We weld, trim and clip moulded plastic parts inside our customers' plants, and we build and maintain our own equipment. We need a guarded robot cell in which two arms work together at a tilting fixture table.

1. Twelve cells a year. Cells move between plants; arms and table must keep their places relative to each other.
2. Each arm has six axes, carries 12 kg, and reaches 1.85 m from its upright axis to its wrist centre. Our tools mount to ISO 9409-1-40-4-M6. Their centre of mass lies up to 100 mm ahead of the flange and 80 mm off its axis.
3. A tool returns to a taught point within 0.2 mm.
4. We make the arms ourselves, so that our fitters can repair them. An arm must come off with a 500 kg hoist and go back where it stood.
5. The table takes fixtures up to 1.3 x 0.85 m. Fixture and parts weigh up to 800 N, spread over it. Working height is 650 to 850 mm. It tilts at least 20° toward the operator and stays put if a supply fails.
6. Offcuts up to 150 mm leave the guard without anyone going in. Expect plastic chips and dust.
7. At least three kinds of clip, and two tool tips up to 80 mm across, lie ready for the arms.
8. The loading opening is at least 1.3 m wide. Guarding follows ISO 13857; powered guards stay within 75 N and 4 J (ISO 14120). Nothing starts with somebody inside, who can get out without power.
9. Floor space is 5.5 x 3.7 m with cabinets and scrap outlet; total mass is 2.1 t at most.
10. Supplies: three-phase 400 V and 6 bar air.
11. Aim for €140,000 a cell in parts and shop hours.
12. The maker has machining, gear cutting, sheet and tube work, welding, printing and coating. Outside suppliers do casting, forging, moulding, extrusion, stamping, heat treatment and circuit boards. Nobody here grinds gear flanks.

---

**Two arms and one frame**

The work decides where the arms stand. If both stood behind the table, they would take the room that the clips and the scrap outlet need, and both would come at the part from the same side. I put them face to face, 1356 mm either side of the table's middle. The far edge of its own half is then at most √(1356² + 490²) = 1442 mm from an arm's upright axis, well inside 1.85 m.

The cell has to survive moving, so separate pedestals on the floor lose: every move would shift the arms against the table. One welded frame of 80 x 80 x 4 mm tube, 3216 mm long, carries both pedestals, and short ties join the table's columns to it. A 25 mm slab of the same length and 660 mm width would weigh 417 kg, against 60 kg for the two long rails. With the rest of the cell near 1.8 t, the slab would break the 2.1 t limit.

Each arm stands on three pads with M16 screws. Sleeves at the two rear screws, 426 mm apart, locate it when it is refitted. Their nominal play of 0.02 mm per fit can turn the arm by about 0.2 mm either way at full reach.

**What each joint has to hold**

The links give the reach: 150 + 900 + √(795² + 115²) = 1853 mm.

Axis 1 carries no weight, only inertia. I estimate 150 kg m² outstretched, so its rated 900 N m gives 6 rad/s² and reaches 175°/s in half a second. A 9.5 N m motor through 84:32 spur gears and a 46:1 reducer gives 1147 N m before losses; the reducer is good for 980.

Axis 2 is the hard one. With the arm level and loaded, I estimate 940 N m. The same motor through 161:1 gives 1530 N m, the reducer allows 1225, and I rate the axis at 1200. At 175°/s the motor turns at 4700 rpm, of 5000 allowed. Eight M12 screws on a 104 mm circle pass the torque into the lower arm. With 41 kN left in each after the wrench's scatter, and friction of 0.17, they hold 8 x 41 x 0.17 x 52 = 2900 N m against a peak of 2300. That friction needs degreased faces.

Axis 3 holds about 235 N m. Its 3.2 N m motor through 111:1 gives 355; the reducer takes 400, and I rate the axis at 280. That margin decides where the wrist motors go. Three of them weigh 8.4 kg; at the wrist they would add 8.4 x 9.81 x 0.8 = 66 N m and use it up. They sit at the elbow instead, and drive the wrist through a tube and two shafts inside it.

The tool's centre of mass is at most √(185² + 80²) = 202 mm from the wrist centre, so the tool puts 24 N m on axes 4 and 5, and 9.4 on axis 6. Axis 6 is driven through axis 5, so its torque can add to the load on axis 5's gears: 12 x 9.81 x (0.185 + 0.08) = 31.2 N m. The three ratings are 55, 32 and 13. The 1.27 N m motors, geared 48, 63 and 45:1, could give 61, 80 and 58; the bought mitre gears limit the last two.

Axes 1 to 3 turn on the main bearings inside their reducers. The forearm tube runs in two 60 x 95 x 18 bearings with centres 102 mm apart. About 145 N m of bending puts 1.4 kN on the rear one and 8 MPa in the tube's 60 mm seat. The tube's bolted ends could slip at the 150 N m peak if the screws were oiled, so each end also has two 6 mm dowels, at 3 kN each.

**Making the arms twelve cells at a time**

At €140,000 a cell, twenty-four arms a year don't pay for dies. Base, turning frame and lower arm are sand-cast in ductile iron for stiffness. From the elbow outward, weight costs torque, so the housings are sand-cast aluminium. The two elbow covers are printed in nylon, which needs no mould.

Flanks can't be ground here. The spur gears of axes 1, 5 and 6 are therefore of tempered 42CrMo4 and hobbed last, with no quench to distort them. Axes 3 and 4 get case-hardened pairs: axis 3's play lies ahead of a 37:1 reducer, and axis 4's pair is matched after hardening. The mitre gears are bought hardened and ground.

The harness runs through the bores of axes 1 and 3. On axis 1 it twists 180° over 370 mm, or 490° a metre; on axis 3 it twists 127.5° over 250 mm, or 510°. The resolver cables bear 570. Two boards in the base read the resolvers and release the brakes, and power and signal plug in at the rear.

**Table, scrap and clips**

The table pivots near its front edge, and two 63 mm air rams lift it 450 mm behind the pivots. Table and load weigh about 1640 N, or 820 N a ram, and 6 bar gives 1870. A motor and screw would hold position anywhere, but two end positions are enough and air is already there. Air alone would let the table sink, so each ram has check valves and a spring-applied lock of 2450 N.

The fixture plate has four large windows. Offcuts fall through onto a steel tray and then onto a 190 mm belt, which leaves under the end fence. The tray falls only 8°, too little for plastic to slide, so a 300 N vibrator shakes it while the arms are home. Seals close the arm's joints, and the drum bearings are sealed too. Behind the belt, one stand carries four clip tracks and two cups with 92 mm bores.

**Keeping people out, and letting them out**

A light curtain would leave the opening clear, but it stops no chips and has to stand farther out the longer the arms take to stop. Hinged doors would sweep the place where the operator stands. I use two clear leaves that slide 750 mm each under an aluminium beam. A 20 mm cylinder at 2.3 bar pushes with 72 N.

The mesh leaves 20 mm slots, which ask for 120 mm to anything that moves. A hand over the 2.21 m fence asks for 400, and one through the 180 mm gap under it for at least 850, so the controller's safe zones keep the arms that far from each. The clip tracks end 422 mm from the back fence, but the farthest clips lie only √(447² + 599²) = 747 mm from the gap there. Toe plates under the back panels therefore close it to a 15 mm slot, which asks for 120. Three scanners watch the floor. Inside, a handle lifts both door bolts by cable, with or without power.

**Order of assembly**

The frame is anchored first, then conveyor, clip stand, rams, tray and table. Each arm is built on the bench, its upper arm as a unit of its own, and lifted on complete. Posts, beam, doors and panels follow, then the cabinets. For service, the wrist motors come out from under the elbow cover, and the turn-counter battery lies under a small lid.

**Check**

Four changes that this list requires before release aren't in the model yet: the higher scrap outlet with its tunnel, the closed gap under the doors and the panels beside them, the sheet blocks, and the closer fit or stop that brings a refitted arm back to its place.

- Arms keep their places to the table: to be tested after a move. One frame holds them. The left pivot's collar is faced on assembly, to leave the table 0.05 mm of play sideways; 0.3 mm would be more than the 0.2 mm allowed to a tool.
- Payload, reach and flange: 1853 mm and ISO 9409-1-40-4-M6. Both met. The 12 kg isn't shown on axis 5, where the tool leaves only 32 - 31.2 = 0.8 N m for the wrist's own weight and friction. These have to be worked out before release; if they come to more, the axis needs stronger mitre gears.
- Return within 0.2 mm: to be tested. Axis 5 alone may have 2.7 arcmin of play, or 0.16 mm at the tool's centre of mass, so points should be approached from one side.
- Hoist: an arm weighs about 280 kg. Met. Its return to place isn't shown: from one fitting to the next, the sleeves' play allows 2 x 0.2 = 0.4 mm at full reach, and a taught point only 0.2. Before release the sleeves need a closer fit, or the arm a stop to be pushed against; then it is to be tested.
- Table: 1480 x 980 mm, 750 mm high, 25.3° of tilt, 800 N held by the locks. Met.
- Offcuts: missed for pieces that lie higher than 56 mm, the room between belt and fence. Flat ones pass; shaking them down 8° is to be tested, and so are the seals in dust. Before release, the end panel must leave more than 150 mm above the belt, with a tunnel outside it that keeps hands from the arms: even a 56 mm gap asks for 850 mm to anything that moves. The tunnel's length has to be worked out, and may take some of the 5.5 - 4.96 = 0.54 m of floor still free. Tall pieces are also to be tested on their way there: the level table leaves them only 660 - 567 = 93 mm between its middle strut and the tray, and on the belt they stand in the scanners' plane.
- Clips and tips: four tracks, two 92 mm cups. Met.
- Opening: about 1480 mm between the open leaves. Met.
- Doors: 72 N is only 4% below the limit, and a 25 kg leaf may peak at 0.46 m/s, with under 3 J; both to be tested.
- ISO 13857: missed at the scrap outlet, and under the doors and the panels beside them. The gap under the leaves lies √(548² + 570²) = 791 mm from the table's front edge, where tools work, and asks for at least 850. It must be closed before release; how has to be worked out, since the leaves' guides and the post shoes stand in the way. The fixed panels beside the doors leave the same gap, √(30² + 610² + 570²) = 835 mm from the table's corner, and no safe zone holds back the table when it tilts. Before release they need toe plates like those at the back. Elsewhere it depends on the safe zones, since the arms can reach past the fence and can hit the table before axis 2's stop. To be tested.
- Nobody inside at a start: missed. The scanners leave blind spots up to about 136 mm across. A leg fits into that, so before release steep-topped sheet blocks must fill every such spot. Their places have to be worked out from the scanners' shadows, and the floor must then be probed.
- Escape without power: provided by the cable release; to be tested.
- Floor: 4.96 x 3.27 m over post feet, cabinets and conveyor hood. Met without the tunnel.
- Mass: about 1.8 t by estimate, but the switchgear inside the cabinets isn't counted yet. To be tested on the scales.
- Supplies: 400 V and 6 bar. Met.
- Cost: not costed; parts and shop hours must be priced against the €140,000 before release. Sand castings, printed covers, sawn tube, bought mitre gears and unground spur gears serve it.

design.py (build123d, millimetres) builds the pieces and their assembly, and ends with product, the parts list, where each made piece names the folder of its shop programs. Its other words: bodies: what moves as one, the first standing still; joins: how the copies of a body hold; joints: a tree, each at 0 in the pose drawn; stops: copies that meet at the end of a range; loops: pins that close a linkage; couples: gears, screws, belts and cables; cables: drawn only; order: each copy with the way it comes from, and how far; show: about six seconds of the product at work; stands: false if it is held, hung or bolted down; mounted: what a wall, door or bench holds; carries: the load of its use; yearly: how many are made in a year; spec: the ratings, loads, sizes and flows of such a product; drives: what moves each axis; tools: tool points with their payload; harnesses: wires and cables with their ends, holds and runs, cut to length; tolerances: datums, sizes and fits that matter, by piece. Part 1 of 6:

FILE: design.py
"""Guarded robot cell: two six-axis arms (12 kg, 1.85 m) at a tilting fixture table."""

import functools
import math
from collections import defaultdict, namedtuple

from build123d import *


# Sketches square to x are drawn in (y, z), square to y in (x, z), square to z in (x, y); a third number rounds a corner.
# Turned profiles are (radius, length). Rows of a drafted body are (level, inset of its outline).
LEAD_IN = 0.5
Holes = namedtuple("Holes", "side at spots d depth kind sink fine turn lead", defaults=("through", None, None, 0, 0))  # sink: counterbore (d, depth); fine: pitch; turn: about z; lead: chamfer
Seat = namedtuple("Seat", "side at d depth spot lead", defaults=((0, 0), LEAD_IN))  # a bore; one that fits has a lead-in
Gear = namedtuple("Gear", "module teeth start end backlash")
Key = namedtuple("Key", "form width high length sunk proud")  # DIN 6885, A with round and B with square ends: depth in the shaft, depth in the hub
Ring = namedtuple("Ring", "bore outside width")
Bar = namedtuple("Bar", "w h wall length holes", defaults=((),))  # square tube along z


def circle_of(d, count, first=0.0, centre=(0, 0)):
    turns = [math.radians(first + 360 * k / count) for k in range(count)]
    return [(centre[0] + d / 2 * math.cos(t), centre[1] + d / 2 * math.sin(t)) for t in turns]


def corners(w, h, centre=(0, 0), radius=None):
    spots = [(centre[0] + i * w / 2, centre[1] + j * h / 2) for i, j in ((-1, -1), (1, -1), (1, 1), (-1, 1))]
    return [(*p, radius) for p in spots] if radius else spots


def both_sides(half):
    """An outline from its upper half, mirrored about the first axis."""
    return half + [(p[0], -p[1], *p[2:]) for p in half[::-1] if p[1]]


def steps(start, outside, inside=()):
    """A stepped turned profile; outside and inside are lists of (diameter, where that step ends)."""
    def chain(rows):
        ends = [start] + [end for _, end in rows]
        return [(d / 2, z) for (d, end), before in zip(rows, ends) for z in (before, end)]
    return chain(outside) + chain(inside or [(0, outside[-1][1])])[::-1]


def span(profile):
    return min(p[1] for p in profile), max(p[1] for p in profile)


def grooved(d, ring, face):
    """The steps of a shaft up to the face that a circlip bears on."""
    return [(d, face - ring.thick - 0.1), (ring.groove, face)]


def lip_lead(profile, seal, end, drop):
    """Tapers the end of a seal's land at 20 degrees, so that the lip rides up onto it (DIN 3760)."""
    r = seal.bore / 2
    k = profile.index((r, end))
    way = 1 if profile[k + 1][0] == r else -1
    return profile[:k] + [(r - drop, end), (r, end + way * round(drop / math.tan(math.radians(20)), 1))][::way] + profile[k + 1:]


def crowned(profile, drop):
    """Tapers the outer thirds of a drum, so that the belt runs to its middle."""
    r, half = max(profile)
    k = profile.index((r, -half))
    return profile[:k] + [(r - drop, -half), (r, -half / 3), (r, half / 3), (r - drop, half)] + profile[k + 2:]


def zero_mark(side, at, spot, turn=0):
    """A seat for a gauge pin; with a joint at zero, the pins in its two links lie in one plane with its axis."""
    return Holes(side, at, [spot], 4, 4, "reamed in a jig", turn=turn)


def plug_ports(side, at, spots, wall, turn=0):
    """Threads for taper plugs DIN 906 M8x1, and the passages on through the wall."""
    return [Holes(side, at, spots, 8, 10, "tapped", fine=1, turn=turn), Holes(side, at, spots, 5, wall, turn=turn)]


def cord(d):
    return 2 if d > 100 else 1.5


def sealed(seat):
    """A seat behind an O-ring's gland: the flange squeezes the cord by a quarter, and it fills 78%."""
    deep = 0.75 * cord(seat.d)
    return [seat._replace(d=seat.d + 2.7 * cord(seat.d), depth=deep, lead=0),
            seat._replace(at=seat.at + (deep if seat.side[0] == "-" else -deep), depth=seat.depth - deep, lead=0.3)]


def ringed(d, at):
    """The steps of a collar whose O-ring is squeezed by a fifth in a bore."""
    return [(d - SPIGOT_PLAY, at - 1), (d - 1.6 * cord(d), at + 1), (d - SPIGOT_PLAY, at + 5)]


# ---------------------------------------------------------------- shop standards
# Screws, set screws and pins go in with medium thread locker, which also seals the through holes.
# Axes 1 and 2 run in oil, the others in grease; the gear case, the wrist, the bottom plate and the elbow cover are bedded in flange sealant.
# The wrist's hubs and keys are set in retaining compound, so that reversals can't work them loose.
# Lip seals and wrapped bushes are drawn at their nominal size; they are sold with the oversize for their press.
PITCH = {3: 0.5, 4: 0.7, 5: 0.8, 6: 1, 8: 1.25, 10: 1.5, 12: 1.75, 16: 2, 20: 2.5, 22: 1}
CLEAR = {3: 3.4, 4: 4.5, 5: 5.5, 6: 6.6, 8: 9, 10: 11, 12: 13.5, 16: 17.5}
CAP_HEAD = {3: (5.5, 2.5), 4: (7, 3), 5: (8.5, 4), 6: (10, 5), 8: (13, 6), 10: (16, 8), 12: (18, 10), 16: (24, 14)}  # head, key
BUTTON_HEAD = {4: (7.6, 2.2, 2.5), 5: (9.5, 2.75, 3), 6: (10.5, 3.3, 4), 8: (14, 4.4, 5)}  # head, height, key
SLIP, PILOT_PLAY, SPIGOT_PLAY = 0.02, 0.04, 0.1
TIGHT = 0.01  # bearing seats: k5 on shafts, M6 in housings
FINE = 1.5
EDGE_BREAK = 0.4  # blanks that are not tumbled have their cut edges broken with a flap disc, before they are folded, welded or coated
# Flanks can't be ground here, so the spur gears of axes 1, 5 and 6 are of tempered steel and are hobbed last; at peak torque they see 750 MPa at most
# Each wrist pinion is matched to its wheel on the measured centres; axis 4's pair needs its case, and is picked after hardening.
# The meshes leave 1.5, 1.9 and 4.1 minutes on axes 4, 5 and 6: under 0.05 at the flange.
BACKLASH, TUBE_BACKLASH, WRIST_BACKLASH = 0.08, 0.01, 0.005  # taken off each tooth: ahead of a reducer, on axis 4, on axes 5 and 6
SET_SCREW, MITRE_SCREW = (4, 5), (3, 4)
CLINCH_HOLE, BOSS_LONG = 8.7, 10
Circlip = namedtuple("Circlip", "d thick groove lug back hole wide gap")  # DIN 471; 47 is for a bore, DIN 472
CIRCLIP_12, CIRCLIP_25 = Circlip(12, 1, 11.5, 3.3, 1.8, 1.7, 3.4, 3.3), Circlip(25, 1.2, 23.9, 4.4, 3, 2, 4, 4.2)
CIRCLIP_15, CIRCLIP_47 = Circlip(15, 1, 14.3, 3.6, 2.2, 1.7, 3.4, 3.3), Circlip(47, 1.75, 49.5, 6.4, 4.4, 2.5, 5, 7.3)
P_CLIPS = {20: (18.5, 8.3, 298), 18: (17.5, 7.8, 296), 16: (16.5, 7.3, 294)}  # bundle: to the screw, straight rubber, rubber round the loop
CLIP_WIDE, CLIP_BAND, CLIP_LINER, CLIP_LEGS = 15, 1, 1.8, 2.2
KEY_5_LONG, KEY_6 = Key("A", 5, 5, 25, 3, 2.3), Key("A", 6, 6, 32, 3.5, 2.8)
# The wrist's keys bear on their whole length, with at most 83 MPa at rated torque; the hollow shaft takes the low form of DIN 6885-3.
KEY_4, KEY_5, KEY_8 = Key("B", 4, 4, 12, 2.5, 1.8), Key("B", 5, 5, 12, 3, 2.3), Key("B", 8, 5, 12, 3.1, 2)
KEY_SEAT_CORNER = 1.6
GASKET, GASKET_SQUEEZED = 1, 0.8

# ---------------------------------------------------------------- arm: skeleton
SHOULDER = (150, 445)  # axis 2: ahead of axis 1, above the base's face
LOWER_ARM = 900
ELBOW_RISE = 115  # axis 4 above axis 3
FOREARM = 795
FLANGE_REACH = 85
POSE = (-13, 16, 74, 0, 0, 0)
RANGES = ((-180, 180), (-95, 155), (-180, 75), (-400, 400), (-120, 120), (-400, 400))
SPEEDS = (175, 175, 175, 360, 360, 500)
# Rated and peak N m. Stretched out with 12 kg, axes 2 to 6 hold 940, 235, 22, 22 and 10; the mitre gears set the limits of axes 5 and 6.
TORQUES = ((900, 2300), (1200, 2300), (280, 800), (55, 150), (32, 50), (13, 20))

# ---------------------------------------------------------------- arm: bought drives
# Cycloidal reducers with their own main bearing and lip seal; z = 0 is the case's seat, the output faces -z
Reducer = namedtuple("Reducer", "d flange spigot spigot_long carrier output pilot bore nest ratio case_holes carrier_holes")
REDUCER_PILOT = 4
REDUCER_1 = Reducer(266, 37, 220, 30, 180, 50, 170, 66, 84, 46, Holes("-z", -37, circle_of(243, 8, 22.5), 11, 37),
                    Holes("-z", -54, circle_of(140, 8, 22.5), 12, 26, "tapped"))
REDUCER_2 = Reducer(226, 25, 180, 40, 150, 33, 140, 0, 40, 161, Holes("-z", -25, circle_of(203, 8, 22.5), 11, 25, sink=(17.5, 11)),
                    Holes("-z", -37, circle_of(104, 8, 22.5), 12, 26, "tapped"))
REDUCER_3 = Reducer(176, 22, 140, 28, 116, 29, 106, 42, 56, 37, Holes("-z", -22, circle_of(158, 8, 22.5), 9, 22, sink=(14.5, 9)),
                    Holes("-z", -33, circle_of(84, 6), 10, 21, "tapped"))
INPUT_BEARING = (6, 10)  # stands out of the input gear by, wide
REDUCER_1_DRAIN = Holes("+y", REDUCER_1.d / 2, [(0, -25)], 12, 45, "tapped", (22, 4), FINE, 180)
INPUT_1 = steps(0, [(89.9, 10), (83.9, 31), (100, 75), (72 - PILOT_PLAY, 85)], [(63, 85)])
INPUT_1_HOLES = Holes("+z", 75, circle_of(86, 4, 45), 6, 14, "tapped")
INPUT_2 = steps(0, [(45.9, 10), (39.9, 60)], [(0, 15), (22, 60)])
INPUT_3 = steps(0, [(61.9, 10), (55.9, 28.5), (76, 35), (48 - PILOT_PLAY, 45)], [(42, 45)])
INPUT_3_HOLES = Holes("+z", 35, circle_of(66, 4, 45), 4, 6.5, "tapped through")

# AC servomotors with brake and resolver; z = 0 is the flange, the shaft points to -z, the two sockets to +z.
Motor = namedtuple("Motor", "square length cap spigot shaft collar shaft_long key holes sockets")
BIG_MOTOR = Motor(126, 283, 52, 110, 22, 12, 55, KEY_6, Holes("+z", 14, circle_of(145, 4, 45), 9, 14), (76, 12, 60))
ELBOW_MOTOR = Motor(80, 160, 35, 70, 16, 8, 37, KEY_5_LONG, Holes("+z", 10, circle_of(90, 4, 45), 6.6, 10), (48, 9, 55))
WRIST_MOTOR = Motor(60, 205, 30, 40, 14, 10, 40, KEY_5_LONG, Holes("-z", 0, circle_of(52, 4, 45), 5, 12, "tapped"), (37, 9, 92))
GEARHEAD_LONG, GEARHEAD_RATIO = 55, 16
TERMINAL_BOX = 35
CAP_SCREWS, CAP_SCREW_HEAD = 0.62, 7  # the end cap's four screws stand this share of the frame apart
MOTOR_SPIGOT_LONG = 3
TUBE_RING_AT = -10

# ---------------------------------------------------------------- arm: base
BASE_TOP = 145
BASE_SKIN = [(0, 0), (218, 0), (217.5, 16), (215, 18), (213, 90), (196, 121), (150, 124), (112, 138), (98, BASE_TOP), (0, BASE_TOP)]
BASE_ROOM = [(0, 0), (193, 0), (190, 78), (172, 98), (96, 110), (0, 110)]
FIN = [(108, 120), (108, 143), (150, 134), (194, 131), (195, 120)]
FIN_WIDE = 18
FIN_ANGLES = [side * a for side in (1, -1) for a in (20, 40, 60, 80, 100, 120)] + [0]
FOOT_ANGLES = (0, 120, 240)
FOOT = both_sides([(180, 92), (286, 44, 22)])
FOOT_ROWS = [(0, 0), (112, 3)]
FOOT_SLOPE = [(170, -1), (300, -1), (300, 39), (276, 39), (196, 111), (170, 111)]
FOOT_POCKET = both_sides([(203, 56, 34), (320, 16)])
FOOT_THICK = 39
FOOT_HOLES = Holes("+z", FOOT_THICK, circle_of(492, 3), 17.5, FOOT_THICK, sink=(34, 2))
# Two guide sleeves at the rear bolts put a refitted arm back where it stood
GUIDE_SEATS = [Seat("-z", 0, 25, 10, spot) for spot in FOOT_HOLES.spots[1:]]
GUIDE_SLEEVE = steps(-10, [(25 - SLIP, 9.8)], [(CLEAR[16], 9.8)])
MARK_ANGLE, MARK_BOSS = 100, [(0, 95), (13, 95), (12, 132), (0, 132)]
BASE_MARK = zero_mark("+z", MARK_BOSS[2][1], circle_of(394, 1, MARK_ANGLE)[0])
BOX_BACK, BOX_TOP = -287, 178
BOX_SECTION = [(-156, 0), (156, 0), (152, 163), (137, BOX_TOP), (-137, BOX_TOP), (-152, 163)]
BOX_SIDE = [(BOX_BACK, 0), (-125, 0), (-150, 100), (-195, BOX_TOP), (BOX_BACK, BOX_TOP)]
BOX_ROOM = [(-140, 0), (140, 0), (136, 152), (124, 164), (11, 164), (9, 152), (-9, 152), (-11, 164), (-124, 164), (-136, 152)]
BOX_ROOM_SIDE = [(BOX_BACK, 0), (-100, 0), (-120, 90), (-163, 96), (-203, 164), (BOX_BACK, 164)]
BOX_TONGUE, BOX_TONGUE_ROWS = corners(70, 56, (-172, 0), 14), [(118, 0), (156, 3)]
STOP_HORN, STOP_HORN_ROWS = corners(46, 18, (-176, 0), 3), [(150, 0), (BOX_TOP, 1)]
BOX_RIB, BOX_RIBS_AT, BOX_RIB_WIDE = [(-150, 78), (-144.5, 78), (-146, 99), (-187, 170), (-193, 170)], (-128, -92, 92, 128), 14
LID_AT, LID_SIZE, LID_THICK = (-243, 98), (62, 66), 2
LID_OPENING = 40  # a long key reaches the battery's clip through it
BASE_SEAT = Seat("+z", BASE_TOP, REDUCER_1.pilot, REDUCER_PILOT)
BASE_CABLE_HOLE = 60
BASE_CARRIER_HOLES = Holes("-z", 110, REDUCER_1.carrier_holes.spots, 13.5, 31, sink=(22, 2))
BASE_LID_HOLES = Holes("+z", BOX_TOP, corners(46, 50, LID_AT)[::2], 4, 8, "tapped")
BASE_COVER_HOLES = Holes("-x", BOX_BACK, [(-147, 22), (147, 22), (137, 158), (-137, 158)], 6, 14, "tapped")
BASE_PLATE_HOLES = Holes("-z", 0, [(102, 177), (102, -177), (-265, -148), (-265, 148)], 6, 12, "tapped")
EARTH_HOLE, EARTH_LUG = Holes("-x", BOX_BACK, [(0, 160)], 6, 12, "tapped"), 1
BASE_HOLES = [FOOT_HOLES, BASE_CARRIER_HOLES, BASE_LID_HOLES, BASE_COVER_HOLES, BASE_PLATE_HOLES, EARTH_HOLE]
SEAL_1 = Ring(60, 80, 8)
# Its flange is clamped under the carrier
CABLE_TUBE_1 = lip_lead(steps(-54, [(76, -50), *ringed(REDUCER_1.bore, TUBE_RING_AT), (60, 109)], [(54, 109)]), SEAL_1, 109, 1.8)

BOTTOM_PLATE = both_sides([(204, 66, 20), (150, 152, 60), (98, 192, 40), (-50, 204, 40), (-150, 155), (BOX_BACK - 12, 155, 5)])  # it laps under the cover
BOTTOM_THICK = 6
MAIN_BUNDLE, ARM_BUNDLE, BATTERY = 20, 16, (18, 50)
BASE_CLIP, BATTERY_AT = (-140, 0), (-240, 112)
BOARD_THICK, STANDOFF = 1.6, 8
Board = namedtuple("Board", "size holes")
MEASURE_BOARD, MEASURE_AT = Board((100, 70), (90, 60)), (-232, -95)
BRAKE_BOARD, BRAKE_AT = Board((140, 50), (88, 40)), (0, 118)

COVER_BACK, COVER_WALL = -378, 6
BASE_COVER = [(-156, 0, 12), (156, 0, 12), (152, BOX_TOP, 26), (-152, BOX_TOP, 26)]
BASE_COVER_ROWS = [(BOX_BACK, 0), (COVER_BACK + 8, 3), (COVER_BACK, 9)]
BASE_COVER_ROOM = [(-128, 8, 10), (128, 8, 10), (122, 170, 20), (-122, 170, 20)]
BASE_COVER_SCREWS = Holes("-x", COVER_BACK, BASE_COVER_HOLES.spots, 6.6, BOX_BACK - COVER_BACK, sink=(18, 71))
BUTTON_PITCH = 22
BUTTON_HOLES = Holes("-x", COVER_BACK, [(BUTTON_PITCH * (k - 2.5), BRAKE_AT[1] + 10) for k in range(6)], 13, COVER_WALL)
BUTTON_FOIL = (134, 20, 1)
BRAKE_BOARD_HOLES = Holes("-x", COVER_BACK, corners(*BRAKE_BOARD.holes, BRAKE_AT), 3, COVER_WALL, "tapped through")
POWER_AT, POWER_CUTOUT, POWER_FLANGE = (0, 52), (86, 35), (113, 43)  # size 16 B rectangular connector
POWER_HOLES = Holes("-x", COVER_BACK, corners(103, 32, POWER_AT), 4, COVER_WALL, "tapped through")
SIGNAL_HOLE = Holes("-x", COVER_BACK, [(92, 52)], 16, COVER_WALL, "tapped through", fine=FINE)
COVER_HOLES = [BASE_COVER_SCREWS, BUTTON_HOLES, BRAKE_BOARD_HOLES, POWER_HOLES, SIGNAL_HOLE]

# ---------------------------------------------------------------- arm: turning frame
FRAME_FOOT = BASE_TOP + REDUCER_1.output
FRAME_DRUM = [(0, FRAME_FOOT), (135, FRAME_FOOT), (135, 208), (132, 211), (132, 286), (128, 298), (114, 306), (0, 322)]
CENTRE_GEAR_1, PINION_1 = Gear(2.5, 84, 75, 95, BACKLASH), Gear(2.5, 32, -56, -34, BACKLASH)
CENTRE_GEAR_1_BLANK = steps(75, [(215, 95)], [(72, 87), (176, 95)])
CENTRE_GEAR_1_HOLES = Holes("+z", 87, INPUT_1_HOLES.spots, 6.6, 12)
PINION_1_BLANK = steps(-56, [(85, -34), (40, -BIG_MOTOR.collar)], [(BIG_MOTOR.shaft, -BIG_MOTOR.collar)])
MOTOR_1_AT, MOTOR_1_SEAT = (-CENTRE_GEAR_1.module * (CENTRE_GEAR_1.teeth + PINION_1.teeth) / 2, 0), 325
LOBE = both_sides([(-78, 0), (-80, 65, 16), (-210, 65, 16), (-212, 0)])
LOBE_SECTION = [(-70, MOTOR_1_SEAT), (-70, 272), (-46, 252), (0, 250), (46, 252), (70, 272), (70, MOTOR_1_SEAT)]
GEAR_ROOM_TOP = 294
GEAR_ROOM = [(0, FRAME_FOOT), (107, FRAME_FOOT), (107, 228), (113, 234), (113, GEAR_ROOM_TOP), (0, GEAR_ROOM_TOP)]
PINION_ROOM = (100, 263)  # diameter, floor
CABLE_WELL = 70
WELL_GLAND, WELL_GLAND_HOLE, GLAND_SQUEEZE = (422, 434), (19, 10), 3.5  # a split rubber plug shuts the well round the harness
SHOULDER_SEAT = -72
SHOULDER_DRUM = [(0, 0), (119, 0), (117, SHOULDER_SEAT + 12), (114, SHOULDER_SEAT), (0, SHOULDER_SEAT)]
SHOULDER_ROOM = [(0, -20), (78, -20), (86, -29), (87, SHOULDER_SEAT), (0, SHOULDER_SEAT)]
MOTOR_2_BOSS = [(0, -19), (13, -19), (11, -28), (0, -28)]  # keeps the motor's screws out of the oil
UPRIGHT = [(-48, 296), (-48, 425, 12), (74, 534), (150, 445), (215, 352), (112, 296)]
UPRIGHT_ROWS = [(0, 0), (-44, 1), (-58, 9)]
TOWER = [(-48, 296), (-48, 425, 12), (-20, 450, 12), (47, 450, 12), (47, 296)]
TOWER_ROWS = [(0, 0), (38, 1), (48, 9)]
OUTLET_AT = (-4, 396)
OUTLET_BOSS = [(0, 40), (38, 40), (36, 100), (0, 100)]
OUTLET_SEAT = Seat("+y", 100, 50, 80, OUTLET_AT)
OUTLET_RING = steps(88, [(49.7, 100), (78, 116)], [(44, 108), (50, 116)])
OUTLET_RING_HOLES = Holes("+z", 116, circle_of(63, 2), 4.5, 16, sink=(8, 4))
OUTLET_FLUTES = Holes("+z", 116, circle_of(80, 6, 30), 12, 10)
OUTLET_CAP = steps(108, [(51, 115)])
BUFFER_PAD, BUFFER_PAD_ROWS = corners(44, 70, (24, 330), 5), [(-50, 0), (-100, 1.5)]
FRONT_PAD, FRONT_PAD_ROWS = corners(56, 54, (114, 296), 5), [(0, 0), (-100, 2.5)]
# Two degrees past each end of its range, a lug on the lower arm meets a buffer
BUFFER = steps(-14, [(8, 0), (40, 20)])
BUFFER_HOLES = [Holes("+z", 364.5, [(24, -80)], 8, 17, "tapped"), Holes("+x", 140.5, [(-80, 300)], 8, 17, "tapped")]
# The stop pin hangs on a dowel. The base's horn swings it aside until it leans on the end of its pocket, three degrees past half a turn either way.
STOP_LUG = [(120, 221), (193, 221, 4), (193, 254, 4), (120, 286)]
STOP_LUG_ROWS = [(-36, 1.5), (0, 0), (36, 1.5)]
STOP_AT, STOP_PIVOT, STOP_SWING = 168, 237, 30
STOP_PIN = [(15, 163), (15, 243), (10, 248), (0, 248), (0, 163)]
STOP_POCKET, STOP_POCKET_TOP = corners(31, 52, (STOP_AT, 0), 10.5), 253
STOP_DOWEL = (10, 50)
STOP_HOLE, STOP_PIN_EYE = Holes("+x", STOP_LUG[1][0], [(0, STOP_PIVOT)], *STOP_DOWEL, "reamed in a jig"), Holes("+x", STOP_PIN[1][0], [(0, STOP_PIVOT)], 10.2, 30)
FRAME_SEAT_1 = Seat("-z", FRAME_FOOT, REDUCER_1.spigot, 37)
FRAME_SEAL_SEAT = Seat("-z", GEAR_ROOM_TOP, SEAL_1.outside, 8.5)
FRAME_MOTOR_1_SEAT = Seat("+z", MOTOR_1_SEAT, BIG_MOTOR.spigot, 5, MOTOR_1_AT)
FRAME_SEAT_2 = Seat("-y", SHOULDER_SEAT, REDUCER_2.spigot, 42, SHOULDER)
FRAME_MOTOR_2_SEAT = Seat("+y", 0, BIG_MOTOR.spigot, 21, SHOULDER)
FRAME_SEATS = [sealed(FRAME_SEAT_1), [FRAME_SEAL_SEAT], sealed(FRAME_MOTOR_1_SEAT), sealed(FRAME_SEAT_2), sealed(FRAME_MOTOR_2_SEAT), [OUTLET_SEAT]]
# Axis 1 is filled through its breather's hole up to the level plug, so that its gears dip 7 deep, and drained at the foot of its reducer.
BREATHER_HOLE = Holes("+z", 310, [(66, 72)], 12, 16, "tapped through", (22, 4), FINE)
LEVEL_HOLE = Holes("-y", -132, [(0, 282)], 12, 20, "tapped through", (22, 3), FINE)
SAMPLE_PORT = plug_ports("-y", -132, [(0, 256)], 20, -32)
OIL_HOLES = [Holes("+y", 132, [(0, 256)], 12, 20, "tapped through", (22, 2), FINE), LEVEL_HOLE,
             Holes("+z", SHOULDER[1] + 119, [(SHOULDER[0], -24)], 12, 41, "tapped through", (22, 8), FINE),
             Holes("+y", 0, [(SHOULDER[0], SHOULDER[1] - 76)], 12, 26, "tapped through", (22, 2), FINE)]
MOTOR_2_THREADS = Holes("+y", 0, circle_of(145, 4, 45, SHOULDER), 8, 18, "tapped")
FRAME_CLIP = (26, 486)
FRAME_MARKS = [zero_mark("+x", 132, (0, 222), MARK_ANGLE), zero_mark("+x", SHOULDER[0] + 117.2, (-60, SHOULDER[1]))]
FRAME_HOLES = [Holes("-z", FRAME_FOOT, REDUCER_1.case_holes.spots, 10, 20, "tapped"), BREATHER_HOLE, *OIL_HOLES,
               Holes("+y", 0, [(FRAME_CLIP[0] + P_CLIPS[MAIN_BUNDLE][0], FRAME_CLIP[1])], 6, 10, "tapped"),
               Holes("+z", MOTOR_1_SEAT, circle_of(145, 4, 45, MOTOR_1_AT), 8, 18, "tapped"),
               Holes("-y", SHOULDER_SEAT, circle_of(203, 8, 22.5, SHOULDER), 10, 20, "tapped"),
               Holes("+y", OUTLET_SEAT.at, circle_of(63, 2, 0, OUTLET_AT), 4, 10, "tapped"), MOTOR_2_THREADS]

# ---------------------------------------------------------------- arm: lower arm (z along it, from axis 2)
BEAM_RADII = (98, 58)
BEAM_IN, BEAM_PARTING, BEAM_OUT, BEAM_WALL = -112, -140, -188, 10
BEAM_ROWS = [(BEAM_IN, 6), (BEAM_IN - 6, 1), (BEAM_PARTING, 0), (-168, 1), (BEAM_OUT, 7)]
BEAM_STEP, HEAD_FACE = 826, -150
HUB_FACE, HEAD_SEAT = SHOULDER_SEAT - REDUCER_2.output, -104
ARM_HUB = [(0, HUB_FACE), (104, HUB_FACE), (107, HUB_FACE - 4), (108, BEAM_PARTING), (94, -152), (0, -152)]
ARM_HEAD = [(0, HEAD_SEAT), (74, HEAD_SEAT), (75, -122), (77, -124), (78, BEAM_PARTING), (71, HEAD_FACE), (0, HEAD_FACE)]
HUB_FLOOR, HUB_WELL = -128, 136
# The hub's floor runs on into the beam's room, so that all eight screws of the carrier have a spot face
HUB_PAD = [(0, BEAM_IN - BEAM_WALL), (HUB_WELL / 2 + 6, BEAM_IN - BEAM_WALL), (HUB_WELL / 2, HUB_FLOOR), (0, HUB_FLOOR)]
HEAD_FLOOR, HEAD_WELL, HEAD_CABLE_HOLE = -122, 108, 44
BEAM_ROOM = [(-83, 84, 20), (-40, 40), (40, 40), (83, 84, 20), (49, 812), (36, 872), (-36, 872), (-49, 812)]
BEAM_WINDOWS = [corners(76, 220, (0, 290), 30), corners(64, 200, (0, 640), 30)]
CABLE_ENTRY = corners(50, 120, (0, 250), 24)
ENTRY_GUARD = (2, 5)  # rubber over the slot's edge: thick, lap
ARM_LUG = [(-47, 113, 3), (-42, 153, 3), (-30, 153, 3), (-30, 136, 4), (34, 136, 4), (44, 161, 3), (55, 156, 3), (39, 119, 3), (0, 123)]
ARM_LUG_ROWS = [(BEAM_IN, 0), (-70, 1.2)]
ARM_MARKS = [zero_mark("+x", 107.5, (-118, 0)), zero_mark("-x", -74.8, (-113, LOWER_ARM))]
ARM_SEATS = [Seat("+y", HUB_FACE, REDUCER_2.pilot, REDUCER_PILOT), Seat("+y", HEAD_SEAT, REDUCER_3.pilot, REDUCER_PILOT, (0, LOWER_ARM))]
HUB_HOLES = Holes("-y", HUB_FLOOR, REDUCER_2.carrier_holes.spots, 13.5, 19, sink=(22, 2))
HEAD_HOLES = Holes("-y", HEAD_FLOOR, circle_of(84, 6, 0, (0, LOWER_ARM)), 11, 14, sink=(18, 2))
ARM_COVER_HOLES = Holes("-y", BEAM_OUT, [(s * w, z) for w, z in ((60, 222), (55, 417), (48, 633), (26, 765)) for s in (-1, 1)], 6, BEAM_WALL, "tapped through")
ARM_CLIPS = (350, 600)
ARM_CLIP_HOLES = Holes("-y", BEAM_IN - BEAM_WALL, [(P_CLIPS[ARM_BUNDLE][0], z) for z in ARM_CLIPS], 6, BEAM_WALL, "tapped through")
HEAD_CAP_HOLES = Holes("-y", HEAD_FACE, circle_of(124, 3, 90, (0, LOWER_ARM)), 4, 10, "tapped")
# The hose ear stands on the lower arm's head and is cranked in beside the arm housing, which swings past it through all of axis 3
EAR_TURN, EAR_THICK, EAR_SPAN, EAR_HOLLOW = 74, 4, (-68, 18), 112
EAR_FOLD = [(HEAD_FACE - EAR_THICK / 2, 36), (HEAD_FACE - EAR_THICK / 2, 170), (-111, 170), (-111, 295), (-190, 295)]
EAR_CIRCLE, EAR_ANGLES = 127, (90, 130)
EAR_SCREWS = Holes("-y", HEAD_FACE - EAR_THICK, [circle_of(EAR_CIRCLE, 1, a)[0] for a in EAR_ANGLES], CLEAR[6], EAR_THICK)
EAR_THREADS = Holes("-y", HEAD_FACE, [circle_of(EAR_CIRCLE, 1, a - EAR_TURN, (0, LOWER_ARM))[0] for a in EAR_ANGLES], 6, 14, "tapped")
EAR_HOLES = [Holes("-y", EAR_FOLD[3][0] - EAR_THICK / 2, [(-51, 262), (1, 262)], 9, EAR_THICK), Holes("+z", EAR_FOLD[3][1] + EAR_THICK / 2, [(-51, -135)], 9, EAR_THICK)]
ARM_HOLES = [HUB_HOLES, HEAD_HOLES, ARM_COVER_HOLES, ARM_CLIP_HOLES, HEAD_CAP_HOLES, EAR_THREADS]
CABLE_COVER = [(-82, -80, 78), (82, -80, 78), (54, BEAM_STEP, 14), (-54, BEAM_STEP, 14)]
CABLE_COVER_FACE, CABLE_COVER_WALL = -203, 5
CABLE_COVER_ROWS = [(BEAM_OUT, 0), (BEAM_OUT - 6, 0.5), (CABLE_COVER_FACE, 11)]
CABLE_COVER_PANEL = corners(46, 230, (0, 320), 22)
CABLE_COVER_BEADS = [corners(124, 6, (0, z), 2.5) for z in (34, 66)]
CABLE_COVER_HOLES = [Holes("-y", CABLE_COVER_FACE, ARM_COVER_HOLES.spots, 6.6, 15, sink=(20, 9)),
                     Holes("-y", CABLE_COVER_FACE, [(-20, 478), (20, 478), (-28, 176)], 6, CABLE_COVER_WALL, "tapped through")]
SHELL = 3  # wall of the nylon covers
HEAD_CAP_FLANGE = 136
HEAD_DOME = [(0, HEAD_FACE), (46, HEAD_FACE), (43, -202, 24), (0, -202)]
HEAD_DUCT = [(-44, HEAD_FACE), (44, HEAD_FACE), (41, -193, 12), (-41, -193, 12)]

# ---------------------------------------------------------------- arm: arm housing (x along the forearm, from axis 3)
AXIS_4 = (0, ELBOW_RISE)
ELBOW_SEAT, ELBOW_SEAM, ELBOW_SIDE, ELBOW_WALL = HEAD_SEAT + REDUCER_3.output, -45, 97, 8
PLATE_BACK, PLATE_FRONT, CASE_STEP, CASE_FRONT, NOSE_END = 60, 72, 102, 140, 258
HOOD = [(110, 8), (-148, 8), (-168, 41), (-169, 105), (-154, 205, 34), (110, 205)]
HOOD_ROWS = [(-ELBOW_SIDE, 15), (-82, 1), (ELBOW_SEAM, 0), (82, 0), (ELBOW_SIDE, 15)]
BELLY = [(90, 15), (-154, 15, 18), (-108, -80, 50), (-54, -115, 60), (90, -115, 22)]
BELLY_ROWS = [(ELBOW_SEAT + 3, 6), (-64, 0.5), (ELBOW_SEAM, 0), (162, 1), (180, 16)]
BELLY_RIBS = [[(-40, 130), (-40, 119), (40, 44), (72, 44), (72, 56), (42, 56)]]
HOOD_RIDGE, HOOD_SEAM = corners(8, 10, (-166.5, 46), 2), corners(205, 1.5, (-45, 45))  # a ridge across its back, and a groove along its side
HOOD_LEDGE_TRIM = corners(14, 14, (-128, 7))  # inside, the ledge between hood and belly ends blunt
HOOD_POCKET = corners(26, 16, (24, 172), 7)
HOOD_CREASES = [corners(4, 1.5, at) for at in ((-168.4, 116), (-162.7, 154))]
HOOD_SCALLOP, HOOD_SCALLOP_AT = [(0, -165), (13, -165), (11, -112), (0, -112)], (95, 203)
ELBOW_DRUM = [(0, ELBOW_SEAT), (88, ELBOW_SEAT), (89, ELBOW_SEAM), (79, ELBOW_SEAM), (78, -36), (64, -33), (62, -6), (0, -6)]
ELBOW_ROOM = [(0, ELBOW_SEAT), (67, ELBOW_SEAT), (66, -48), (56, -48), (55, -22), (0, -22)]
REDUCER_3_BAY = [(0, -100), (93, -100), (91, ELBOW_SEAT - 4), (91, ELBOW_SEAT), (0, ELBOW_SEAT)]
BAY_WALL = [(0, -96), (101, -96), (99, -66), (0, -66)]
CENTRE_GEAR_3, PINION_3 = Gear(1.5, 66, 35, 49, BACKLASH), Gear(1.5, 22, -37, -21, BACKLASH)
CENTRE_GEAR_3_BLANK = steps(35, [(102, 49)], [(48, 49)])
CENTRE_GEAR_3_HOLES = Holes("+z", 49, INPUT_3_HOLES.spots, 4.5, 14, sink=(8, 4))
PINION_3_BLANK = steps(-37, [(36, -21), (27, -ELBOW_MOTOR.collar)], [(ELBOW_MOTOR.shaft, -ELBOW_MOTOR.collar)])
MOTOR_3_AT, MOTOR_3_SEAT = (0, -CENTRE_GEAR_3.module * (CENTRE_GEAR_3.teeth + PINION_3.teeth) / 2), -4
MOTOR_3_PAD, MOTOR_3_PAD_ROWS = corners(86, 86, MOTOR_3_AT), [(-66, 0), (MOTOR_3_SEAT, 1.5)]
SEAL_3 = Ring(40, 52, 7)
CABLE_TUBE_3 = lip_lead(steps(-33, [(54, -29), *ringed(REDUCER_3.bore, TUBE_RING_AT), (40, 63)], [(35, 63)]), SEAL_3, 63, 1.5)
ELBOW_FLANGE = [(-90, 68), (-90, 190), (-78, 201), (78, 198), (90, 190), (90, 185), (-79, 182), (-79, 68)]
ELBOW_BAR = [(ELBOW_SEAM, 18), (90, 22), (90, 45), (ELBOW_SEAM, 48)]
FLANGE_PLAN = [(34, -ELBOW_SIDE), (PLATE_BACK, -ELBOW_SIDE), (PLATE_BACK, ELBOW_SIDE), (40, ELBOW_SIDE)]
CLIP_EAR, CLIP_EAR_ROWS = corners(14, 24, (20, 26), 3), [(-10, 0), (30, 0.7)]
# A bracket on that ear's drafted face holds the harness at the far side of the elbow, so that it twists over the elbow's whole width
HARNESS_BRACKET_AT, HARNESS_BRACKET_SKEW = 13.2, -1
HARNESS_BRACKET_FOLD = [(-1.5, 36), (-1.5, -15.5), (-46, -15.5)]
HARNESS_BRACKET = [(0, 16, 2), (53, 16, 6), (74, -5, 6), (102, -5, 3), (102, -20), (126, -20), (126, 8, 3), (82, 8, 6), (54, 36, 6), (0, 36, 2)]
HARNESS_BRACKET_HOLES = Holes("-x", -3, [(8, 26), (22, 26)], CLEAR[6], 3)
ELBOW_CLIP = (-17, 114, -14)
ELBOW_CLIP_NUT = Holes("-z", ELBOW_CLIP[2] - 3, [(ELBOW_CLIP[0] - P_CLIPS[ARM_BUNDLE][0], ELBOW_CLIP[1])], CLINCH_HOLE, 3)
COVER_LUGS = [(-165, 70), (-159, 146), (-119, -46)]  # rear face and height of the lugs for the cover's screws
LUG_SIZE, LUG_ROWS, LUG_SCREW_Y = (10, 18), [(-70, -0.3), (-26, 0.5)], -35
LUG_ROOM, LUG_ROOM_RADIUS = (12, 20), 3  # in the cover; its round corners spare the wall
BAR_THREAD = Holes("+y", ELBOW_BAR[1][0], [(50, 27)], 4, 7, "tapped")  # for the screw in the cover's side
ELBOW_PORTS = plug_ports("+y", ELBOW_DRUM[-1][1], [(-44, 0), (44, 0)], 16)
ELBOW_MARK = zero_mark("-y", BELLY_ROWS[0][0], (-112, 0))
SEAL_3_AT = -14.5
ELBOW_SEATS = [*sealed(Seat("-y", ELBOW_SEAT, REDUCER_3.spigot, 29)), Seat("-y", -22, SEAL_3.outside, 7.5), Seat("-y", SEAL_3_AT, 44, 11, lead=0),
               *sealed(Seat("+y", MOTOR_3_SEAT, ELBOW_MOTOR.spigot, 4, MOTOR_3_AT)), Seat("+y", MOTOR_3_SEAT - 4, 42, 36, MOTOR_3_AT, 0)]
CASE_BOLTS = [(-74, 191), (0, 191), (74, 191), (78, 36), (22, 36), (-87, 84)]
# A round dowel places motor plate and gear case, and a diamond pin clocks them: its lands stand across the line between the two,
# so that the holes' distance may be 0.06 off either way
DIAMOND_AT, DOWEL_AT = (-87, 165), (50, 35)
CASE_DOWELS = [DIAMOND_AT, DOWEL_AT]
CASE_DOWEL, DOWEL_SUNK = (6, 28), 8
DIAMOND_PIN, DIAMOND_SUNK, DIAMOND_GRIP = (6, 31), 9, 0.02  # its shank is r6, and the ends of the two blind holes shut it in
DIAMOND_LAND, DIAMOND_WAIST = 1, 4
BRACKET_BOSS = [(0, -91), (12, -91), (10, -83), (0, -83)]
ELBOW_BRACKET_HOLES = Holes("-y", -ELBOW_SIDE, [(-98, 85), (-98, 165), (-29, 180)], 8, 14, "tapped through")
ELBOW_HOLES = [Holes("-y", ELBOW_SEAT, REDUCER_3.case_holes.spots, 8, 19, "tapped"), ELBOW_BRACKET_HOLES,
               Holes("+y", MOTOR_3_SEAT, circle_of(90, 4, 45, MOTOR_3_AT), 6, 12, "tapped"),
               Holes("+x", PLATE_BACK, CASE_BOLTS, 8, 27, "tapped through"), Holes("+x", PLATE_BACK, CASE_DOWELS, 6, 9, "reamed"),
               Holes("-x", 13, HARNESS_BRACKET_HOLES.spots, 6, 14, "tapped through", turn=HARNESS_BRACKET_SKEW),
               *[Holes("-x", x, [(LUG_SCREW_Y, z)], 5, LUG_SIZE[0], "tapped through") for x, z in COVER_LUGS]]

# Wrist drives: three geared motors on one plate turn the tube and the two shafts inside it
WHEEL_4, WHEEL_5, WHEEL_6 = Gear(1.5, 60, 108, 122, TUBE_BACKLASH), Gear(1.5, 54, 92, 106, WRIST_BACKLASH), Gear(1.5, 48, 76, 88, WRIST_BACKLASH)
WRIST_TEETH = 80  # of a wheel and its pinion together
WRIST_MOTORS_AT = [(48, ELBOW_RISE - 36), (48, ELBOW_RISE + 36), (-48, ELBOW_RISE + 36)]
WRIST_MOTOR_TURNS = (180, 180, 90)
CASE = [(-97, 68, 8), (-48, 68, 12), (-2, 22, 10), (97, 22, 14), (97, 205, 26), (-97, 205, 26)]
CASE_CROWN = [(-77, 94, 10), (-30, 60, 20), (10, 48, 10), (78, 48, 24), (78, 181, 26), (-77, 181, 26)]
CASE_ROOM_END, WHEEL_ROOM = 124, 100
PINION_POCKETS = [(42, CASE_ROOM_END, 0), (48, 130, 1), (57, 94, 2), (40, 130, 2)]  # diameter, floor, motor
# The tube's pinion reaches past its motor's shaft. A journal pressed into its end runs in a needle bearing in the case, which takes
# 3 kN of the 3.55 kN on the teeth at peak torque
NEEDLE_BEARING = Ring(14, 20, 12)
NEEDLE_CUP = steps(0, [(NEEDLE_BEARING.outside, NEEDLE_BEARING.width)], [(15, 1.5), (NEEDLE_BEARING.bore + PILOT_PLAY, 10.5), (15, NEEDLE_BEARING.width)])
NEEDLE_SEAT = Seat("-x", CASE_ROOM_END, NEEDLE_BEARING.outside - 4 * TIGHT, NEEDLE_BEARING.width, WRIST_MOTORS_AT[0])
JOURNAL_PRESS = WRIST_MOTOR.shaft + 2 * TIGHT
PINION_JOURNAL = steps(103, [(JOURNAL_PRESS, WHEEL_4.end), (17, WHEEL_4.end + 1), (NEEDLE_BEARING.bore, 135.2)])
PINION_SCREW_LAST = PLATE_BACK + WRIST_MOTOR.shaft_long - 9.5  # no set screw stands nearer to the shaft's end
CASE_PORTS = plug_ports("+y", ELBOW_SIDE, [(88, z) for _, z in WRIST_MOTORS_AT[:2]], 27)
CASE_MARK = zero_mark("+y", 59, (238, ELBOW_RISE))
# Two degrees past each end of axis 3, a buffer on the case meets a flank of the lower arm
CASE_LUG = [(-ELBOW_SIDE, 54, 4), (-62, 54, 4), (-48, 80), (-ELBOW_SIDE, 80)]
ELBOW_BUFFER, ELBOW_BUFFER_HOLE = steps(0, [(28, 3), (50, 40)], [(CLEAR[12], 40)]), Holes("-y", -ELBOW_SIDE, [(88.5, 68)], 12, 25, "tapped", (32, 2))
PLATE_SEATS = [seat for at in WRIST_MOTORS_AT for seat in sealed(Seat("-x", PLATE_BACK, WRIST_MOTOR.spigot, PLATE_FRONT - PLATE_BACK + 0.5, at))]
PLATE_MOTOR_HOLES = Holes("+x", PLATE_FRONT, [p for at in WRIST_MOTORS_AT for p in circle_of(52, 4, 45, at)], 5.5, 12, sink=(9.5, 5.5))
PLATE_HOLES = [PLATE_MOTOR_HOLES, Holes("+x", PLATE_FRONT, CASE_BOLTS, 9, 12), Holes("+x", PLATE_FRONT, CASE_DOWELS, 6, 12, "reamed through")]
CASE_HOLES = [Holes("+x", CASE_STEP, CASE_BOLTS, 9, CASE_STEP - PLATE_FRONT, sink=(15, 2)), Holes("-x", PLATE_FRONT, CASE_DOWELS, 6, 10, "reamed")]
TUBE_BEARING, TUBE_BEARINGS_AT = Ring(60, 95, 18), (124, 226)
TUBE_SHIM = steps(244, [(66, 245)], [(60.1, 245)])  # picked from the measured stack, to preload the tube's bearings; it passes inside the seal's lip
TUBE_SEAL, TUBE_SEAL_AT = Ring(68, 100, 10), 247
CASE_SEATS = [Seat("-x", CASE_ROOM_END, TUBE_BEARING.outside - TIGHT, TUBE_BEARING.width, AXIS_4), Seat("+x", NOSE_END, TUBE_SEAL.outside, 11, AXIS_4),
              Seat("+x", TUBE_SEAL_AT, TUBE_BEARING.outside - TIGHT, 21, AXIS_4)]
NOSE = [(0, PLATE_FRONT), (62, PLATE_FRONT), (58.5, 250), (55, NOSE_END), (0, NOSE_END)]
NOSE_BORE = 84
TUBE_D, TUBE_BORE, TUBE_SHOULDER, TUBE_END = 70, 38, 556, 564

TUBE = lip_lead(steps(124, [(60 + TIGHT, 245), (68, 262), (TUBE_D, TUBE_SHOULDER), (60 - PILOT_PLAY, TUBE_END)], [(40, 129), (TUBE_BORE, TUBE_END)]), TUBE_SEAL, 245, 1)
TUBE_MARK = zero_mark("+x", TUBE_D / 2, (0, 270))
WHEEL_4_CIRCLE, CONE_CIRCLE = 50, 49
# The screws in the tube's ends are of class 12.9: M5 tightened to 8 N m, M6 to 11 N m.
TUBE_HOLES = [Holes("-z", 124, circle_of(WHEEL_4_CIRCLE, 6), 5, 12, "tapped"), Holes("+z", TUBE_END, circle_of(CONE_CIRCLE, 6), 6, 15, "tapped")]
# Two hardened dowels, pressed into each end between the screws, take the peak torque of axis 4. The tube is reamed P7 through the H7 holes
# of its own wheel and cone, and the three are marked as a set
TUBE_DOWEL, TUBE_DOWEL_SUNK, TUBE_DOWEL_GRIP = (6, 24), 12, 0.02
TUBE_DOWEL_TURN, TUBE_DOWEL_LEAD = 30, 0.3
TUBE_DOWEL_HOLES = [Holes(end.side, end.at, circle_of(d, 2, TUBE_DOWEL_TURN), TUBE_DOWEL[0] - TUBE_DOWEL_GRIP, TUBE_DOWEL_SUNK + 1, "reamed in a jig",
                          lead=TUBE_DOWEL_LEAD) for end, d in zip(TUBE_HOLES, (WHEEL_4_CIRCLE, CONE_CIRCLE))]
WHEEL_4_BLANK = steps(108, [(93, 122), (68, 124), (40 - PILOT_PLAY, 128)], [(37, 115.5), (33, 128)])  # the shaft's rear bearing floats in it
WHEEL_4_HOLES = Holes("-z", 108, TUBE_HOLES[0].spots, 5.5, 16, sink=(9.5, 5.5))
WHEEL_4_DOWEL_HOLES = TUBE_DOWEL_HOLES[0]._replace(side="+z", d=TUBE_DOWEL[0], depth=WHEEL_4_HOLES.depth, kind="through")  # ground after hardening
WHEEL_5_BLANK = steps(92, [(84, 106), (28.5, 108)], [(25, 108)])
WHEEL_6_BLANK = steps(76, [(75, 88)], [(12, 88)])
OUTER_SHAFT = steps(89.1, [*grooved(25 - SLIP, CIRCLIP_25, 92), (25 - SLIP, 108), (25 + TIGHT, 115), (28, 641), (25 + TIGHT, 653), (25 - SLIP, 681.8)],
                    [(16, 101), (15, 627), (16, 681.8)])
INNER_SHAFT = steps(73.5, [*grooved(12 - SLIP, CIRCLIP_12, 76), (12 - SLIP, 88), (14 - PILOT_PLAY, 683), (12 - SLIP, 698)])
OUTER_SHAFT_KEYS, INNER_SHAFT_KEYS = (100, 662), (82, 691)
SHAFT_BUSH = steps(-1, [(22, 0), (16, 11)], [(14, 11)])
STEADY_BUSH = steps(627, [(16, 642)], [(14, 642)])
BEARING_6805, BEARING_6005, BEARING_6003, BEARING_6901 = Ring(25, 37, 7), Ring(25, 47, 12), Ring(17, 35, 10), Ring(12, 24, 6)
SNOUT_BEARING_AT = 641
CONE_END, WRIST_FACE = 612, 618
CONE_RIM = TUBE_SHOULDER + 0.3  # the cone seats on the tube's end, under its screws; its rim stays clear of the shoulder
CONE = [(35, CONE_RIM), (37, 566), (62, 600), (62, CONE_END), (32, CONE_END), (32, 576), (17, 576), (17, TUBE_END), (30, TUBE_END), (30, CONE_RIM)]
WRIST_BOLTS = circle_of(102, 4, 45)
CONE_HOLES = [Holes("+z", 576, TUBE_HOLES[1].spots, 6.6, 12), Holes("-z", 574, WRIST_BOLTS, 9, 38, sink=(15, 24))]
CONE_DOWEL_HOLES = TUBE_DOWEL_HOLES[1]._replace(side="-z", d=TUBE_DOWEL[0], depth=CONE_HOLES[0].depth, kind="reamed through")
SNOUT = steps(608, [(64 - PILOT_PLAY, CONE_END), (124, WRIST_FACE), (80 - PILOT_PLAY, 623), (58, 659)],
              [(41, SNOUT_BEARING_AT), (47 - TIGHT, 653), (CIRCLIP_47.groove, 654.85), (47 - TIGHT, 659)])
SNOUT_HOLES = Holes("+z", WRIST_FACE, WRIST_BOLTS, 9, WRIST_FACE - CONE_END)

BRACKET_THICK, BRACKET_TOP = 3, 214
BRACKET_FOLD = [(-ELBOW_SIDE - 1.5, 60), (-ELBOW_SIDE - 1.5, BRACKET_TOP - 1.5), (87, BRACKET_TOP - 1.5)]
BRACKET_SPAN = (-118, 85)
BRACKET_NOTCH = [(-82, 50), (-82, 60), (-30, 102), (90, 102), (90, 50)]

# ---------------------------------------------------------------- arm: wrist (from the wrist's centre)
WRIST_BACK = WRIST_FACE - FOREARM
CHEEK_IN, CHEEK_FLOOR, CHEEK_OUT, CHEEK_COVER = 35, 44, 58, 66
WRIST_SIDE = both_sides([(61, 61, 40), (-50, 61, 100), (-135, 47), (-160, 47)])
WRIST_ROWS = [(-CHEEK_OUT, 1.1), (0, 0), (CHEEK_OUT, 1.1)]
WRIST_PLAN = both_sides([(70, 70), (-110, 70), (-158, 34)])
WRIST_NECK = [(0, WRIST_BACK), (62, WRIST_BACK), (62, -152), (46, -128), (0, -128)]
FORK_GAP = both_sides([(80, 71), (-80, 71), (-39, 0)])
SIDE_WHEEL, SIDE_PINION = Gear(1.5, 68, 46, 56, WRIST_BACKLASH), Gear(1.5, 36, 46, 56, WRIST_BACKLASH)
CROSS_AXIS = (-SIDE_WHEEL.module * (SIDE_WHEEL.teeth + SIDE_PINION.teeth) / 2, 0)
BEVEL_ROOM, BEVEL_ROOM_HALF, BEVEL_MOUTH = both_sides([(-49.5, 28.5, 28), (-125, 28.5)]), 32, 68
CHEEK_POCKETS = [(110, (0, 0)), (62, CROSS_AXIS)]
TILT_BEARING, FLANGE_BEARING, FLANGE_SEAL = Ring(50, 65, 7), Ring(20, 47, 20.6), Ring(25, 35, 7)
# The tilt bearings are pressed onto their hubs on the bench. The fork is warmed to 60 C, which opens its seats by 0.05,
# so that the outer rings go in with no force on the balls.
CHEEK_SCREWS = [(44, 44), (-52, 46), (-116, 0), (-52, -46), (44, -44)]
WRIST_SEATS = [Seat("-x", WRIST_BACK, 80, 6),
               *[Seat(side, sign * at, *seat) for side, sign in (("+y", 1), ("-y", -1)) for at, *seat in
                 [*[(CHEEK_OUT, d, CHEEK_OUT - CHEEK_FLOOR, spot) for d, spot in CHEEK_POCKETS],
                  (CHEEK_FLOOR, TILT_BEARING.outside - TIGHT, TILT_BEARING.width), (37, 60, 3, (0, 0), 0), (CHEEK_FLOOR, 35 - TIGHT, 10, CROSS_AXIS), (34, 31, 3, CROSS_AXIS, 0)]]]
WRIST_HOLES = [Holes("-x", WRIST_BACK, WRIST_BOLTS, 8, 17, "tapped"), Holes("+y", CHEEK_OUT, CHEEK_SCREWS, 4, 10, "tapped"),
               Holes("-y", -CHEEK_OUT, CHEEK_SCREWS, 4, 10, "tapped")]
SIDE_COVER = both_sides([(60, 60, 39), (-50, 60, 100), (-124, 48, 20)])
SIDE_COVER_LAND, SIDE_COVER_BEVEL = 1, 1.5
PILOT_RELIEF, PILOT_RELIEFS = 24, [(-55, 24), (-55, -24)]
SIDE_COVER_SEATS = [Seat("-z", at, d, depth, spot, lead) for spot in ((0, 0), CROSS_AXIS) for at, d, depth, lead in ((57, 24 - TIGHT, 6, LEAD_IN), (63, 19, 1, 0))]
SIDE_COVER_HOLES = Holes("+z", CHEEK_COVER, CHEEK_SCREWS, 4.5, 8, sink=(8, 4))
SIDE_COVER_PORT = Holes("+z", CHEEK_COVER, [(-32, 0)], 8, 9, "tapped through", fine=1)  # grease goes in at one cheek and out at the other
FORK_MARK = zero_mark("+x", WRIST_SIDE[0][0] - 0.7, (39.5, 0))
# Hardened and ground mitre gears, measured from the cone's apex. Their hubs come 0.2 long, and are ground back until the mesh just frees
Mitre = namedtuple("Mitre", "module teeth face hub end bore key key_at screw")
SMALL_MITRE, FLANGE_MITRE = Mitre(2, 16, 8, 22, 34, 12, KEY_4, 25.5, 27), Mitre(2, 19, 9, 25, 35, 15, KEY_5, 25, 27)
CROSS_MITRE, SHAFT_MITRE = Mitre(2, 25, 9, 28, 34, 17, KEY_5, 25.5, 31), Mitre(2, 25, 9, 35, 64, 25, KEY_8, 55, 52)
MITRE_TOE = 14.1
COVER_JOURNAL = [(15, 57), (12 + TIGHT, 63)]
TILT_PINION_BLANK = steps(19.5, [(17 - SLIP, 34), (17 + TIGHT, 44), (21, 46), (57, 56), *COVER_JOURNAL])
ROLL_PINION_BLANK = steps(19.5, [(12 - SLIP, 34.2), (17 + TIGHT, 44), (21, 46), (57, 56), *COVER_JOURNAL])
TILT_HALF, TILT_PILOT, PILOT_END, TILT_NOSE, NOSE_FACE = 33, 30, 29, 64, FLANGE_MITRE.end + FLANGE_BEARING.width
# The roll wheel's shaft runs right across the wrist, from the cover into the tilt wheel, with its mitre gear between the bearings.
ROLL_WHEEL_BLANK = steps(-35, [(12 + TIGHT, -25), (15 - PILOT_PLAY, FLANGE_MITRE.end), (22, 46), (105, 56), *COVER_JOURNAL])
IDLER_SLEEVE = steps(-PILOT_END, [(15, -28), (19, MITRE_TOE)], [(12.5, -26), (15, MITRE_TOE)])
TILT_BOLTS = circle_of(39, 6, 30)
TILT_WHEEL_BLANK = steps(PILOT_END, [(TILT_PILOT - PILOT_PLAY, TILT_HALF), (50 + TIGHT, 44), (54, 46), (105, 56)], [(24 - TIGHT, 35), (20, 37), (0, 56)])
TILT_WHEEL_HOLES = Holes("+z", 56, TILT_BOLTS, 4.5, 23, sink=(8, 5))
TRUNNION = steps(PILOT_END, [(TILT_PILOT - PILOT_PLAY, TILT_HALF), (50 + TIGHT, 44), (54, 45.5)], [(FLANGE_MITRE.hub + 1, 45.5)])  # faced on assembly, to preload the bearings
TRUNNION_HOLES = Holes("+z", 45.5, TILT_BOLTS[::2], 4.5, 12.5, sink=(8, 6.5))
TILT_ROOM, TILT_ROOM_HALF = 44, 24
TILT_DRUM = [(0, -TILT_HALF), (31, -TILT_HALF), (34, -30), (34, 30), (31, TILT_HALF), (0, TILT_HALF)]
TILT_SEATS = [Seat("+x", NOSE_FACE, FLANGE_BEARING.outside - TIGHT, FLANGE_BEARING.width), Seat("+x", FLANGE_MITRE.end, 41.5, 30, lead=0),
              Seat("+y", TILT_HALF, TILT_PILOT, 10), Seat("-y", -TILT_HALF, TILT_PILOT, 10)]
NOSE_BOLTS = circle_of(56, 4, 45)
TILT_HOLES = [Holes("+x", NOSE_FACE, NOSE_BOLTS, 3, 9, "tapped"), Holes("+y", TILT_HALF, TILT_BOLTS, 4, 9, "tapped through"),
              Holes("-y", -TILT_HALF, TRUNNION_HOLES.spots, 4, 9, "tapped through")]
NOSE_CAP = steps(NOSE_FACE, [(TILT_NOSE, 68)], [(32, 60.5), (35, 68)])
NOSE_CAP_HOLES = Holes("+z", 68, NOSE_BOLTS, 3.4, 12.5)
NOSE_MARK, FLANGE_MARK = zero_mark("+x", TILT_NOSE / 2, (0, 64)), zero_mark("+x", 25, (0, 74))
# Tool flange to ISO 9409-1-40-4-M6.
TOOL_FLANGE = steps(11.5, [*grooved(15 - SLIP, CIRCLIP_15, MITRE_TOE), (15 - SLIP, 35.2), (20 + TIGHT, NOSE_FACE), (25, 69), (50, FLANGE_REACH)],
                    [(0, 79), (25, FLANGE_REACH)])
TOOL_HOLES = [Holes("+z", FLANGE_REACH, circle_of(40, 4, 45), 6, 10, "tapped"), Holes("+z", FLANGE_REACH, [(0, 20)], 6, 8, "reamed")]

# ---------------------------------------------------------------- machine frame (the origin lies under the table's middle)
ARM_AT, ARM_PAD = 1356, (70, 20)
ARM_PAD_HOLE = Holes("+z", ARM_PAD[1], [(0, 0)], CLEAR[16], ARM_PAD[1])
ARM_PAD_SEAT = Holes("+z", ARM_PAD[1], [(0, 0)], GUIDE_SEATS[0].d, -span(GUIDE_SLEEVE)[0], "reamed in a jig")  # reamed from a template after welding
FRAME_TUBE, FRAME_WALL, RAIL_CAP = 80, 4, 3
FRAME_HALF, RAIL_Y = 1608, 290
FOOT_PLATE, FOOT_PLATE_THICK, FOOT_PLATES_X = 220, 25, (FRAME_TUBE / 2 - FRAME_HALF, -40, FRAME_HALF - FRAME_TUBE / 2)
PEDESTAL_LONG, PEDESTAL_TOP, PEDESTAL_PLATE = 550, 560, 20
PEDESTAL_MIDDLE = ARM_AT - FRAME_HALF + PEDESTAL_LONG / 2  # ahead of axis 1
PEDESTAL_WINDOW = corners(335, 335, radius=25)
PEDESTAL_THREADS = Holes("+z", PEDESTAL_PLATE, FOOT_HOLES.spots, 16, PEDESTAL_PLATE, "tapped through")
PEDESTAL_HOLES = [Holes("+z", PEDESTAL_PLATE, corners(460, 570, (PEDESTAL_MIDDLE, 0)) + [(20, 285), (20, -285)], 16, PEDESTAL_PLATE),
                  Holes("+z", PEDESTAL_PLATE, [(85, 285), (85, -285)], 22, PEDESTAL_PLATE)]
RAIL_TOP = FOOT_PLATE_THICK + FRAME_TUBE
LEG_LONG = PEDESTAL_TOP - PEDESTAL_PLATE - FRAME_TUBE - RAIL_TOP
BRACE_ANGLE = 45
